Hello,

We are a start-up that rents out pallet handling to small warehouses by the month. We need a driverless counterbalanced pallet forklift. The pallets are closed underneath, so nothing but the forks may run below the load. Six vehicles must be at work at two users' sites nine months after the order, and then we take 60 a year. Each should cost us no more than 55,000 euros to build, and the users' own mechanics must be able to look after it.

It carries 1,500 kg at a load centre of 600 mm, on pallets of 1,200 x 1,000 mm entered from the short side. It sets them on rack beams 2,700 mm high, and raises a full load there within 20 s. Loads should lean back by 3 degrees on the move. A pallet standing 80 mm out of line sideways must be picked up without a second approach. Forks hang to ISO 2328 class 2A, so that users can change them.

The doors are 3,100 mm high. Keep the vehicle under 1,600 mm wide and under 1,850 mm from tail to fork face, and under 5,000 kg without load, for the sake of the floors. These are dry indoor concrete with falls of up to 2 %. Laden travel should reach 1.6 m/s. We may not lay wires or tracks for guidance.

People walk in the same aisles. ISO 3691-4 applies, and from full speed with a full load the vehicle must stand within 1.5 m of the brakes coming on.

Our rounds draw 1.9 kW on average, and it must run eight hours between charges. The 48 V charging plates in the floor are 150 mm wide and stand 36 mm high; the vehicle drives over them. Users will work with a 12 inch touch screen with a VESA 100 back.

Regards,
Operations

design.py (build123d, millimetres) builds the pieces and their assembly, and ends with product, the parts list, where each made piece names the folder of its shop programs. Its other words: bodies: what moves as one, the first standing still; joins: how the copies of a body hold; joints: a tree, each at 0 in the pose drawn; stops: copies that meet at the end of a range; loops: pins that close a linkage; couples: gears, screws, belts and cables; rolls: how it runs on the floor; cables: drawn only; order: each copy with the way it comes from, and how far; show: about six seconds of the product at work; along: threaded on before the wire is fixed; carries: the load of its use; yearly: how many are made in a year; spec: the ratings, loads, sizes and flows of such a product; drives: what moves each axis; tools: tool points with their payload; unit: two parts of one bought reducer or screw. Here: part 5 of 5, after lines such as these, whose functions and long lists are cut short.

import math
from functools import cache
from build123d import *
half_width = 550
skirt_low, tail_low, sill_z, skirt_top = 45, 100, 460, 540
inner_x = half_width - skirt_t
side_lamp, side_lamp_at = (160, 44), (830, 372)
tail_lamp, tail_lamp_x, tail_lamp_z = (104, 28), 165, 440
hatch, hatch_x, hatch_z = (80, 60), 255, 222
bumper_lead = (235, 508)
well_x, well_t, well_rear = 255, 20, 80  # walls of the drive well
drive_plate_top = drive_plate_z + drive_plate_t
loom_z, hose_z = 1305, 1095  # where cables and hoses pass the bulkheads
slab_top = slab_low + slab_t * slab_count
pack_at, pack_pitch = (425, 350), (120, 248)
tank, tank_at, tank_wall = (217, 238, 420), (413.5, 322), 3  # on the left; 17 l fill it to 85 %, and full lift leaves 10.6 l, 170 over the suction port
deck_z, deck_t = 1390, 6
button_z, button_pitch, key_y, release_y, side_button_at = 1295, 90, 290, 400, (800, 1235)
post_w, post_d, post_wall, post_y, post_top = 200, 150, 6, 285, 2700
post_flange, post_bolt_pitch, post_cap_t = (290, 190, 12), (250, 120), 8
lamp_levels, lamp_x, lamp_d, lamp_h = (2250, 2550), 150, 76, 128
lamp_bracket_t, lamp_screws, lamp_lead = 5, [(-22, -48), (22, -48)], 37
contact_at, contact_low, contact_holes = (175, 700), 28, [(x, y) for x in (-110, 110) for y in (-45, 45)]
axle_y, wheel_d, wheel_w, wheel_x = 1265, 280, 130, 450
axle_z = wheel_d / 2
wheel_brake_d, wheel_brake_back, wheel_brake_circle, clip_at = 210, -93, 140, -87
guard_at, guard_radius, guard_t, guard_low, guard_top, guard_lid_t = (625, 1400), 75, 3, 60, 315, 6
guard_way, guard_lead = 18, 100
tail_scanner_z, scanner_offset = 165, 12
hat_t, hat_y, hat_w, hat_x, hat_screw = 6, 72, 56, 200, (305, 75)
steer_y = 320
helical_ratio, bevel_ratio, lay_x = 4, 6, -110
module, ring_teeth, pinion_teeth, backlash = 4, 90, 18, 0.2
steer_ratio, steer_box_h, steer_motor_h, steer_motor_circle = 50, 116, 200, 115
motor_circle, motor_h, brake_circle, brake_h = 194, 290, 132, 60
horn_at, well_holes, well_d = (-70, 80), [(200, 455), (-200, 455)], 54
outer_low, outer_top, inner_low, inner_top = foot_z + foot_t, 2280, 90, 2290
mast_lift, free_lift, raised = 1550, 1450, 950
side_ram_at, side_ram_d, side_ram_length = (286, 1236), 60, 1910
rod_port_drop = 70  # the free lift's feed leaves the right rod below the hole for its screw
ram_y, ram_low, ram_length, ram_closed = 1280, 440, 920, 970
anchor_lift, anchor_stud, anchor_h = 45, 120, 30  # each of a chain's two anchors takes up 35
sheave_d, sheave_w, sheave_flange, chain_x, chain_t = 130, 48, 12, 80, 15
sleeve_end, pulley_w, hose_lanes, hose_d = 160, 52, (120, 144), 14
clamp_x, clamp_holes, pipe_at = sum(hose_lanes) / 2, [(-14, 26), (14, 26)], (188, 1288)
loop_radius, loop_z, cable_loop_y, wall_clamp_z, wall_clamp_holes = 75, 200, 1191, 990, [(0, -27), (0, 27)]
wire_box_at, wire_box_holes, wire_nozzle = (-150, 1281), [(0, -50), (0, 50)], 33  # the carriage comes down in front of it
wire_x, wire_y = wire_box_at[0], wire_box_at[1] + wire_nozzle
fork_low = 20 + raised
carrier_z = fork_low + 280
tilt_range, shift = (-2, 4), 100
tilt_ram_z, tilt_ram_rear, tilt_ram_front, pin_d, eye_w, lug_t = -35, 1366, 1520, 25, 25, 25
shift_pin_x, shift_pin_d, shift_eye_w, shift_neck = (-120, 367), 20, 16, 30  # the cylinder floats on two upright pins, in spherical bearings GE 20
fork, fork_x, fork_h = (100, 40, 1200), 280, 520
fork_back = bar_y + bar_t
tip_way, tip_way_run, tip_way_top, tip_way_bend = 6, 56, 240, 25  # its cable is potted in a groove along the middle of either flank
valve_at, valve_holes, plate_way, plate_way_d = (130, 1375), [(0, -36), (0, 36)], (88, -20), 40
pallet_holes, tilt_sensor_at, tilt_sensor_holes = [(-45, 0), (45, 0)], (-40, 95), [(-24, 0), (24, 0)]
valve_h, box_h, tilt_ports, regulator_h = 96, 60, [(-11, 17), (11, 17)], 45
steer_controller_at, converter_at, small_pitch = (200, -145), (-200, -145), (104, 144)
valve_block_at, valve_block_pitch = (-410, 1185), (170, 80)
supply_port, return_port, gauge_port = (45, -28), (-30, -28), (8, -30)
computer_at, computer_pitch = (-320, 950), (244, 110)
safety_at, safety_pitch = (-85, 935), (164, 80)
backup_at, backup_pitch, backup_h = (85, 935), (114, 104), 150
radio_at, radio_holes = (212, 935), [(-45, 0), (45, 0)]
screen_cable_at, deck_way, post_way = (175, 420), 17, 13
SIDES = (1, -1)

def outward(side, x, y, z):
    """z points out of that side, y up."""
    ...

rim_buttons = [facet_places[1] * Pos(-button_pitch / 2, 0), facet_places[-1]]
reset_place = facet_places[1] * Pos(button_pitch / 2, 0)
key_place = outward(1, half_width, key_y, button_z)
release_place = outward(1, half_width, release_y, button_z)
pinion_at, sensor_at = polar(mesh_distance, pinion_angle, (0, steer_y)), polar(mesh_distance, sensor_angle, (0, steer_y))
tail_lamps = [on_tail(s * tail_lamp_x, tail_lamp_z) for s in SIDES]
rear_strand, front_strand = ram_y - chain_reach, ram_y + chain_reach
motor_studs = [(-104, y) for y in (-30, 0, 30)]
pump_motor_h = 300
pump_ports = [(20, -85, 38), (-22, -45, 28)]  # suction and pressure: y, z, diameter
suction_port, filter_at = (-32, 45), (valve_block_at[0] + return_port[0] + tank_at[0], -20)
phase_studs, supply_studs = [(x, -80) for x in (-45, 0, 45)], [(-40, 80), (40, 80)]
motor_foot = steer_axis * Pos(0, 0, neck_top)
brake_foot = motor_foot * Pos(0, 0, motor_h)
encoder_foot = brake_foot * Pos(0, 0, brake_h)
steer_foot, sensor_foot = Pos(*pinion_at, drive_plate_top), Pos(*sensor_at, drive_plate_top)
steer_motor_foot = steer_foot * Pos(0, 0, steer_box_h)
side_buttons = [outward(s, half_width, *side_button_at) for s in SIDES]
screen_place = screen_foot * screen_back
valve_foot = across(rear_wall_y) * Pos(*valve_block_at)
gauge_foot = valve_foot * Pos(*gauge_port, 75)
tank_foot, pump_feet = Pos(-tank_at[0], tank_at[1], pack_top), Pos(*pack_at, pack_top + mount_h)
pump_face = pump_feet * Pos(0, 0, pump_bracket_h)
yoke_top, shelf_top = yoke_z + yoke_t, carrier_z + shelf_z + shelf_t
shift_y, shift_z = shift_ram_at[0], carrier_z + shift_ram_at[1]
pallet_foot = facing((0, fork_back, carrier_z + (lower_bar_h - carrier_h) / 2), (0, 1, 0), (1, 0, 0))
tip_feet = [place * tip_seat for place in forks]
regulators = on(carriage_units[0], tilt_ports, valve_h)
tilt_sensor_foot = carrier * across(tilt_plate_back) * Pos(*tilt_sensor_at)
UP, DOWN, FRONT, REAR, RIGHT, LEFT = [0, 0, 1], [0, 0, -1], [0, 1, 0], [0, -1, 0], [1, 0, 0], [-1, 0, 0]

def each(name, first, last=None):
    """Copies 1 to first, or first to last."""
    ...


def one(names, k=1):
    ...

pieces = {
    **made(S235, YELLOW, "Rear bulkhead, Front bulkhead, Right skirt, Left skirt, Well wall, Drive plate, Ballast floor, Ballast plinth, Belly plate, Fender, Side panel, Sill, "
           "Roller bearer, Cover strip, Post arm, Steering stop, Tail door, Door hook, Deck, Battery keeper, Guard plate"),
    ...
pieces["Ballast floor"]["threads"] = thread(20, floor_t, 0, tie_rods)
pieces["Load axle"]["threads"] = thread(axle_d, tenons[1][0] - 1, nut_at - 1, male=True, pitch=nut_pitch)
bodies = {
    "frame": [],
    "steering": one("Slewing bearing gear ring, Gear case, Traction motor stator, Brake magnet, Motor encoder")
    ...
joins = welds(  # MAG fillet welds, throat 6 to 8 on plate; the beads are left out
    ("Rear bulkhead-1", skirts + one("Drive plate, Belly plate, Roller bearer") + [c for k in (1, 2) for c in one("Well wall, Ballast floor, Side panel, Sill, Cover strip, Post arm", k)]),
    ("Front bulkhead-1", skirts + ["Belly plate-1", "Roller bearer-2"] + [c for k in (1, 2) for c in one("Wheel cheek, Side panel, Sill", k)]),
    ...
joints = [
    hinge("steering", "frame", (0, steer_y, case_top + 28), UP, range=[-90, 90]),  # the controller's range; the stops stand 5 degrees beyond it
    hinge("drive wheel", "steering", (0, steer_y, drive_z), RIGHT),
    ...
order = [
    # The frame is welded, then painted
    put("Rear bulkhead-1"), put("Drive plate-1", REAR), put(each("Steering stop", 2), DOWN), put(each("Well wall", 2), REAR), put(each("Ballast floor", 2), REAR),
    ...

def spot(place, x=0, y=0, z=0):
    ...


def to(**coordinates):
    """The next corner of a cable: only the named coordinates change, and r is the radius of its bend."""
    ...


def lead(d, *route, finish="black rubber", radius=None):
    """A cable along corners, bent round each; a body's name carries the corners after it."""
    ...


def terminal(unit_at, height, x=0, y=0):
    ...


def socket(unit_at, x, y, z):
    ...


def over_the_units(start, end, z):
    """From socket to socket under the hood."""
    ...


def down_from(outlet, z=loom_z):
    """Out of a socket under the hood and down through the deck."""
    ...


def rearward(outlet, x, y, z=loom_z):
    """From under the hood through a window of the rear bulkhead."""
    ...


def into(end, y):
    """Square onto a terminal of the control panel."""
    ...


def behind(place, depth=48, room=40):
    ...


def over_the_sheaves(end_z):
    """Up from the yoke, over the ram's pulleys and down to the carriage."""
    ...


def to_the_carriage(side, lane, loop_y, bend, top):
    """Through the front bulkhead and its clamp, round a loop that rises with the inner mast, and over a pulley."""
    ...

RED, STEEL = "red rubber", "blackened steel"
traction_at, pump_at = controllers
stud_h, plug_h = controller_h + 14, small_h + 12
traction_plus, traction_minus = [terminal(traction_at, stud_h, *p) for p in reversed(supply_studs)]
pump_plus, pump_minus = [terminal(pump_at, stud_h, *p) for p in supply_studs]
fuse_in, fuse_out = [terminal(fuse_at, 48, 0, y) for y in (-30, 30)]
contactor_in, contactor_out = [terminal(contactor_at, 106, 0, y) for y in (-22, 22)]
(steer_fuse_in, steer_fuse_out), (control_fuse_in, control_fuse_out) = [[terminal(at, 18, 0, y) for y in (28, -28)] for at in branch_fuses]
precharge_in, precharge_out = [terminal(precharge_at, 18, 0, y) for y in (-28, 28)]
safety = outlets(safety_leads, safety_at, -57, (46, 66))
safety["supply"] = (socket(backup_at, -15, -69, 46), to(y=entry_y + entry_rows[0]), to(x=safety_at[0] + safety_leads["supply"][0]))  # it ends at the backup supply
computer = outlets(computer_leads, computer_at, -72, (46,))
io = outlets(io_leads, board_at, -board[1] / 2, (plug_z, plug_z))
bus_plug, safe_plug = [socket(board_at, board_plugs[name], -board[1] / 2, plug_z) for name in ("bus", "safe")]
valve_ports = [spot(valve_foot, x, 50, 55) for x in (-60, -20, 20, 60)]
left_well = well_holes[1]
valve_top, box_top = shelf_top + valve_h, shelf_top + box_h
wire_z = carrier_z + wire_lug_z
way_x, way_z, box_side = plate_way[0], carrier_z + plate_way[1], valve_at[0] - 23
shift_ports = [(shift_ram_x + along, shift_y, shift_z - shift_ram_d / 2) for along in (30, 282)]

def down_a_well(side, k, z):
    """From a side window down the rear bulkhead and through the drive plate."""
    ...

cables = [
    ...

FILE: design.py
    *[lead(12, (contact_at[0] + x, contact_at[1], tail_low), to(z=z), to(x=lane, y=600), to(y=left_well[1] - 10), to(z=600), to(x=lane - 80, y=400, z=760), to(z=top), *into(end, 345), finish=finish)
      for x, z, lane, top, end, finish in ((25, 180, -194, 960, fuse_out, RED), (-25, 200, -208, 1100, traction_minus, "black rubber"))],
    lead(8, pump_plus, to(y=365), to(x=steer_fuse_in[0], z=990), to(y=steer_fuse_in[1]), steer_fuse_in, finish=RED),
    lead(8, steer_fuse_out, to(z=875), to(y=385), *into(terminal(steer_controller_at, plug_h, -15, 50), 385), finish=RED),
    lead(8, pump_minus, to(y=378), to(x=285, z=1100), to(z=900), *into(terminal(steer_controller_at, plug_h, 15, 50), 378)),
    lead(6, fuse_out, to(y=400), to(x=control_fuse_in[0], z=990), to(y=control_fuse_in[1]), control_fuse_in, finish=RED),
    lead(6, control_fuse_out, to(z=788), to(x=-150, y=390), *into(terminal(converter_at, plug_h, 10, -62), 390), finish=RED),
    lead(6, traction_minus, to(y=380), to(x=-275), to(z=788), *into(terminal(converter_at, plug_h, -10, -62), 380)),
    # Key supply and precharge
    lead(4, control_fuse_out, to(z=885), to(x=-70), to(z=1200), to(y=430), to(z=1256), to(x=380), to(x=430, y=key_y + 6, z=button_z), spot(key_place, 6, 0, -48), finish=RED),
    lead(4, spot(key_place, 0, -6, -48), to(x=430), to(x=380, y=422, z=1248), to(x=62), to(z=1200), to(y=precharge_in[1]), to(z=805), to(x=0), precharge_in, finish=RED),
    lead(4, precharge_in, to(z=815), to(x=110), to(y=410), to(x=steer_controller_at[0]), *into(terminal(steer_controller_at, plug_h), 410), finish=RED),
    lead(4, precharge_out, to(z=915), to(x=50), to(z=contactor_out[2]), to(y=355), *into(contactor_out, 355), finish=RED),
    # Motors, brake and encoders
    *[lead(12, terminal(traction_at, stud_h, *stud), to(y=190), to(z=935), "steering", spot(motor_foot, *motor, motor_h + 130), spot(motor_foot, *motor, motor_h - 50))
      for stud, motor in zip(phase_studs, motor_studs)],
    *[lead(12, terminal(pump_at, stud_h, *stud), to(y=y), to(x=250, z=1185), spot(pump_face, *motor, pump_motor_h + 5), spot(pump_face, *motor, pump_motor_h - 50))
      for k, (stud, motor, y) in enumerate(zip(phase_studs, motor_studs, (290, 320, 350)))],
    lead(6, terminal(traction_at, stud_h, 25), to(y=steer_y), to(x=0, z=1020), "steering", spot(encoder_foot, z=40)),
    lead(6, *rearward(safety["motor brake"], -25, 260, loom_z - 26), to(z=1030), "steering", spot(brake_foot, -55, 0, brake_h + 70), spot(brake_foot, -55, 0, brake_h)),
    lead(6, terminal(pump_at, stud_h, 25), to(y=390), to(x=280, z=1230), spot(pump_face, z=pump_motor_h + 50), spot(pump_face, z=pump_motor_h)),
    lead(12, terminal(steer_controller_at, plug_h, 0, -50), to(y=370), to(y=320, z=880), spot(steer_motor_foot, z=steer_motor_h + 65), spot(steer_motor_foot, z=steer_motor_h)),
    # 24 V and buses
    *[lead(8, *rearward(unit_leads["supply"], x, y, z), to(z=1240), to(x=-270 - 10 * k), to(z=912), *into(terminal(converter_at, plug_h, 14 - 14 * k, 62), y))
      for k, (unit_leads, x, y, z) in enumerate(((io, -180, 345, 1320), (safety, -195, 355, 1332), (computer, -225, 365, loom_z)))],
    lead(6, *reversed(behind(key_place)), to(x=400, y=230), to(x=-200, y=230, z=1200), to(y=330, z=930), *into(terminal(converter_at, plug_h, 18, 62), 390)),
    lead(8, socket(backup_at, -20, 0, backup_h), to(z=deck_z + backup_h + 35), to(x=safety_at[0] + 60), to(z=deck_z + 100)),
    lead(6, *over_the_units(socket(computer_at, 64, -72, 46), socket(safety_at, 51, -57, 66), 110)),
    lead(6, *over_the_units(socket(computer_at, 48, -72, 46), socket(radio_at, 0, -45, 40), 122)),
    lead(6, *over_the_units(socket(computer_at, 32, -72, 46), bus_plug, 134)),
    lead(8, *rearward(safety["drives"], -55, 370), to(z=1240), *into(terminal(traction_at, stud_h, -5), 370)),
    lead(8, terminal(traction_at, stud_h, -22), to(y=240), *into(terminal(pump_at, stud_h, -22), 240)),
    lead(8, terminal(pump_at, stud_h, 0), to(y=385), to(x=270, z=1000), to(z=850), *into(terminal(steer_controller_at, plug_h, 15), 385)),
    lead(6, terminal(steer_controller_at, plug_h, -15), to(y=400), to(x=150, y=300, z=700), to(x=90, y=150), to(x=-90), spot(sensor_foot, z=200), spot(sensor_foot, z=72)),
    # Stop circuit
    lead(6, *rearward(safety["contactor"], -58, 455), to(z=contactor_in[2] + 22), to(x=-31)),
    lead(6, *over_the_units(socket(safety_at, 63, -57, 46), safe_plug, 92)),
    lead(6, *rearward(safety["right stop"], 45, 230), to(x=300), *behind(rim_buttons[0])),
    lead(6, *rearward(safety["reset"], 55, 245), to(x=330), *behind(reset_place)),
    lead(6, *rearward(safety["left stop"], -35, 230), to(x=-300), *behind(rim_buttons[1])),
    lead(6, *rearward(safety["release"], 430, release_y, loom_z + 24), to(x=half_width - 40), spot(release_place, 0, 10, -40)),
    *[cable for s, side, button in zip(SIDES, ("right", "left"), side_buttons) for cable in (
        lead(6, *down_from(safety[f"{side} side stop"], side_button_at[1]), to(x=s * 380), *behind(button)),
        lead(5, *rearward(safety[f"{side} edge"], s * 400, 330, loom_z + 15), to(x=s * 455, y=bumper_lead[0], z=1225), to(x=s * (inner_x - 7), z=1185), to(z=slab_top),
             to(x=s * (inner_x - 18), z=slab_top - 60), to(z=bumper_lead[1]), to(x=s * half_width)),
        lead(6, *down_from(safety[f"{side} scanner"], 1250), to(x=s * 430, y=1060, z=hose_z), to(y=1190), to(z=500), to(x=s * 520, y=guard_at[1], z=390), to(z=guard_lead), to(x=s * (guard_at[0] - 45))),
        lead(6, *rearward(safety[f"{side} brake"], s * 270, 470), *down_a_well(s, 0, 345), to(y=900), to(x=s * (wheel_x - 80), y=1060, z=wheel_d + 10), to(y=axle_y), to(z=axle_z + wheel_brake_d / 2)))],
    lead(6, *rearward(safety["tail scanner"], -282, 470), *down_a_well(-1, 1, 250), to(x=-243, y=400), to(y=170), to(x=-180, y=140, z=130), to(x=-110, y=hat_y - scanner_offset), to(x=-45)),
    lead(6, *rearward(safety["speed"], 20, 260), to(z=1030), "steering", spot(encoder_foot, 18, 0, 90), spot(encoder_foot, 18, 0, 30)),
    lead(6, *rearward(safety["angle"], -170, sensor_at[1]), spot(sensor_foot, 17, 0, 60)),
    lead(6, *rearward(safety["pressure"], gauge_foot.position.X, 340), to(z=gauge_foot.position.Z), spot(gauge_foot, z=48)),
    lead(6, *down_from(safety["height"], 1250), to(x=-170, y=1060, z=hose_z), to(y=1200), to(x=-175, z=900), to(z=300), to(x=wire_x - 12, z=outer_low + 40), to(y=wire_box_at[1] - 40)),
    lead(1, (wire_x, wire_y, outer_low + 98), "carriage", to(z=wire_z - 40), to(y=wire_y - 8, z=wire_z - 18), to(z=wire_z - 3), to(y=wire_y + 8), to(z=wire_z - 18),
         to(y=wire_y + 1, z=wire_z - 38), finish="steel"),  # its eye hangs in the wire lug
    # Sensors and operator's units
    lead(8, *rearward(computer["navigation"], -15, post_y, loom_z - 15), to(x=-10, z=1380), to(z=post_top + post_cap_t)),
    lead(8, *rearward(computer["screen"], screen_cable_at[0], screen_cable_at[1], loom_z - 12), to(z=1440), spot(screen_place, 110, -60, -70), spot(screen_place, 110, -60)),
    lead(6, *rearward(computer["pendant"], 282, 470, loom_z - 20), *down_a_well(1, 1, hatch_z), to(x=well_x - 16, y=400), to(y=well_rear)),
    # Valves, horn and lamps
    lead(8, *rearward(io["valves"], -240, 330, loom_z + 20), to(x=-330, z=1270), *into(spot(valve_foot, 18, 10, 130), 330)),
    lead(6, *rearward(io["horn"], 200, 330, loom_z - 15), to(x=90, y=140, z=1150), to(x=40, y=horn_at[1], z=700), to(z=drive_plate_top + 36), to(x=horn_at[0] + 45)),
    *[lead(6, *rearward(io[name], 10 + 12 * k, post_y), to(z=z - lamp_lead), to(x=lamp_x), to(z=z - 16)) for k, (name, z) in enumerate(zip(("tower", "beacon"), lamp_levels))],
    lead(5, *rearward(io["markers"], 295, 470), *down_a_well(1, 2, tail_lamp_z), to(x=243, y=400), to(y=130), *behind(tail_lamps[0], 26)),
    lead(5, *reversed(behind(tail_lamps[0] * Pos(-25, 0), 26, 30)), *behind(tail_lamps[1] * Pos(25, 0), 26, 30)),
    *[lead(5, *reversed(behind(lamp * Pos(s * 25, 0), 26, 30)), to(x=s * 246, y=130, z=side_lamp_at[1]), to(y=700), *behind(outward(s, half_width, *side_lamp_at), 26))
      for s, lamp in zip(SIDES, tail_lamps)],
    # To the carriage and on it; all of them stay behind the forks or between their innermost notches
    *[lead(10, *down_from(unit_leads["carriage"], 1270), *to_the_carriage(-1, lane, cable_loop_y, 33, box_top)) for unit_leads, lane in zip((computer, io), hose_lanes)],
    lead(5, "carriage", (-115, 1372, box_top), to(z=1310), to(x=valve_at[0]), to(z=valve_top)),
    lead(5, "carriage", (-128, 1395, box_top), to(z=1290), "tilt", to(x=tilt_sensor_at[0], y=1410, z=carrier_z + tilt_sensor_at[1]), spot(tilt_sensor_foot, z=20)),
    lead(5, "carriage", (-box_side, 1395, 1208), to(x=-way_x + 2), "tilt", to(y=1445, z=way_z + 9), to(y=shift_y + 18), to(z=carrier_z + 22), "shift barrel", to(x=70), to(z=carrier_z + 46), radius=15),
    lead(5, "carriage", (-box_side, 1395, 1190), to(x=-way_x + 5), "tilt", to(x=-way_x - 9, y=1445, z=way_z - 3), to(y=1520), to(x=-215), to(y=fork_back - 12, z=1157),
         "fork carrier", to(x=-70), to(x=-45, y=fork_back + 18), to(x=0), spot(pallet_foot, 0, -28, 18)),  # with slack for the side shift
    *[lead(4, "fork carrier", spot(foot), spot(foot, -s * (fork[0] - tip_way) / 2, 0, -tip_way_run), to(y=fork_back + (fork[1] + fork[2]) / 2, z=fork_low + fork[1] / 2),
           to(y=fork_back + fork[1] / 2, r=tip_way_bend), to(z=fork_low + tip_way_top - 10), to(x=s * 75), to(z=pallet_foot.position.Z), to(x=s * 33))
      for s, foot in zip(SIDES, tip_feet)],  # with slack for the outermost notches
    # Oil: suction, pressure and return. Hoses and pipes are drawn like cables, without bore or fittings
    lead(32, spot(tank_foot, tank[0] / 2 + 18, *suction_port), to(x=-215), to(x=-140, y=452, z=650), to(x=150), to(x=255, y=pack_at[1] + pump_ports[0][0], z=pump_face.position.Z + pump_ports[0][1]),
         to(x=pack_at[0] - 59), radius=97),
    lead(20, spot(pump_face, -59, *pump_ports[1][:2]), to(x=275), to(y=160, z=1068), to(x=-140), to(x=-240, z=valve_block_at[1] + supply_port[1]), to(x=valve_block_at[0] + supply_port[0]), spot(valve_foot, *supply_port, 75)),
    lead(20, spot(valve_foot, *return_port, 75), to(y=tank_at[1] + filter_at[1] + 42)),
    # Oil: mast cylinders; the right one's hollow rod feeds the foot of the free-lift cylinder, which moves first (83 bar against 102 at rated load)
    *[lead(14, port, to(z=loom_z), to(y=640), to(x=s * 200, y=1020, z=hose_z), to(y=side_ram_at[1]), to(z=outer_low + 35), to(x=s * (side_ram_at[0] - 30)))
      for port, s in zip((valve_ports[3], valve_ports[0]), SIDES)],
    lead(12, "inner mast", (side_ram_at[0] - 18, side_ram_at[1], inner_top - rod_port_drop), to(x=pipe_at[0]), to(y=pipe_at[1], z=2100), to(z=ram_low + 20), to(x=95, y=ram_y), to(x=45), finish=STEEL),
    # Oil: two lines of thermoplastic mast hose (SAE 100R7, least radius 50) from the 4/3 valve to the selector on the carriage, and from there to the tilt and shift cylinders
    *[lead(hose_d, port, to(z=loom_z), to(y=640), *to_the_carriage(1, lane, rear_strand, loop_radius, valve_top), radius=50) for port, lane in zip(valve_ports[1:3], reversed(hose_lanes))],
    # The pump never runs under 600 rpm. For the tilt, a regulator in each line passes 1.5 l/min (1.5 degrees a second), and the rest goes over the main relief, 1.4 kW for 4 s at most
    *[lead(8, "carriage", spot(port, z=regulator_h), to(z=z), "tilt barrel", to(x=0, y=y), to(z=carrier_z + tilt_ram_z + 38))
      for port, y, z in zip(regulators, (1412, 1440), (1335, 1365))],
    lead(8, "carriage", (box_side, 1385, 1246), to(x=70), to(z=1299), to(x=-80), to(z=way_z - 6), "tilt", to(y=shift_y), "shift barrel", to(x=shift_ports[0][0], z=way_z + 28), shift_ports[0]),
    lead(8, "carriage", (box_side, 1397, 1226), to(x=way_x - 8), "tilt", to(y=1445, z=way_z), to(y=shift_y), "shift barrel", to(x=shift_ports[1][0]), shift_ports[1]),
    # Leaf chains BL534, 15.875 pitch, 2:1 from the free-lift ram to the carriage; 9 kN each of 49 to break. Their links are drawn as a round strand
    *[lead(chain_t, "inner mast", (s * chain_x, rear_strand, yoke_top + anchor_lift + anchor_h), *over_the_sheaves(shelf_top + anchor_lift + anchor_h), finish=STEEL) for s in SIDES],
]

product = {
    "name": "Automated guided counterbalanced forklift",
    "yearly": 60,
    "pieces": pieces,
    "bodies": bodies,
    "joins": joins,
    "joints": joints,
    "loops": [{"between": ["tilt rod", "tilt"], "at": [0, tilt_ram_front, carrier_z + tilt_ram_z], "axis": RIGHT},
              {"between": ["shift rod", "fork carrier"], "at": [shift_pin_x[1], shift_y, shift_z], "axis": UP}],
    "couples": [
        {"follows": "layshaft", "drive": "drive wheel", "ratio": bevel_ratio, "between": ["Gearbox layshaft-1", "Gearbox output hub-1"], "unit": True},
        {"follows": "traction rotor", "drive": "layshaft", "ratio": -helical_ratio, "between": ["Gearbox input pinion-1", "Gearbox layshaft-1"], "unit": True},
        {"follows": "steering pinion", "drive": "steering", "ratio": -ring_teeth / pinion_teeth, "between": ["Steering pinion-1", "Slewing bearing gear ring-1"]},
        {"follows": "steering rotor", "drive": "steering pinion", "ratio": steer_ratio, "between": ["Steering gearbox sun-1", "Steering gearbox carrier-1"], "unit": True},
        {"follows": "sensor pinion", "drive": "steering", "ratio": -ring_teeth / pinion_teeth, "between": ["Sensor pinion-1", "Slewing bearing gear ring-1"]},
        {"follows": "ram", "drive": "free lift", "ratio": 0.5, "cable": True},
    ],
    "stops": [
        *[{"joint": "mast lift", "at": at, "between": one("Mast cylinder rod, Mast cylinder barrel")} for at in (0, mast_lift)],
        *[{"joint": "free lift", "at": at, "between": one("Free-lift cylinder rod, Free-lift cylinder barrel")} for at in (-raised, free_lift - raised)],
        *[{"joint": "side shift", "at": at, "between": one("Shift cylinder rod, Shift cylinder barrel")} for at in (-shift, shift)],
        *[{"joint": "tilt", "at": at, "between": one("Tilt cylinder rod, Tilt cylinder barrel")} for at in tilt_range],
    ],
    # Lift cylinders: rated at 110 bar, peak at the lift relief's 115 bar, which lifts 2220 kg in free lift and 1770 kg in the mast stage; the truck tips at 2420 kg.
    # Tilt and side shift: rated at 140 bar, peak at the main relief's 160 bar; the side shift's is its pull, against 15 kN of friction at rated load with dry liners.
    "drives": [
        {"joint": "drive wheel", "by": one("Traction motor stator, Traction motor rotor"), "rated": 455, "peak": 950, "speed": 600, "brake": True},
        {"joint": "steering", "by": one("Steering motor stator, Steering motor rotor"), "rated": 520, "peak": 900, "speed": 55, "brake": False},
        {"joint": "mast lift", "by": one("Mast cylinder barrel, Mast cylinder rod"), "rated": 22400, "peak": 23400, "speed": 200, "brake": True},
        {"joint": "free lift", "by": one("Free-lift cylinder barrel, Free-lift cylinder rod"), "rated": 24300, "peak": 25400, "speed": 200, "brake": True},
        {"joint": "tilt", "by": one("Tilt cylinder barrel, Tilt cylinder rod"), "rated": 13300, "peak": 15200, "speed": 1.5, "brake": True},
        {"joint": "side shift", "by": one("Shift cylinder barrel, Shift cylinder rod"), "rated": 20600, "peak": 23500, "speed": 50, "brake": True},
    ],
    "tools": [{"on": "Fork-1", "at": [fork_x, fork_back + fork[1] + 600, fork_low + fork[1]], "payload_kg": 1500}],
    "carries": [{"on": each("Fork", 2), "newtons": 14700}],
    "rolls": {"along": FRONT, "wheels": [["drive wheel", "Drive tyre-1"], ["right wheel", "Load tyre-1"], ["left wheel", "Load tyre-2"]]},
    "cables": cables,
    "order": order,
    "show": [
        {"move": {"free lift": 50 - raised, "tilt": tilt_range[0], "steering": 45}, "seconds": 1.1},
        {"move": {"steering": 0, "tilt": 0}, "seconds": 0.6},
        {"move": {"roll": 900, "side shift": 80}, "seconds": 1.1},
        {"move": {"free lift": free_lift - raised, "tilt": tilt_range[1]}, "seconds": 1.3},
        {"move": {"mast lift": 1200, "side shift": 0}, "seconds": 1.1},
        {"move": {"mast lift": 0, "tilt": 0}, "seconds": 0.9},
        {"move": {"free lift": 0, "roll": 0}, "seconds": 0.9},
    ],
    "spec": {"grams": 4354000, "volts": 48, "watts": 1900, "run_hours": 8, "size": [None, 2797, 2786], "mates": [["Screen stand-1", "VESA 100"]]},
}
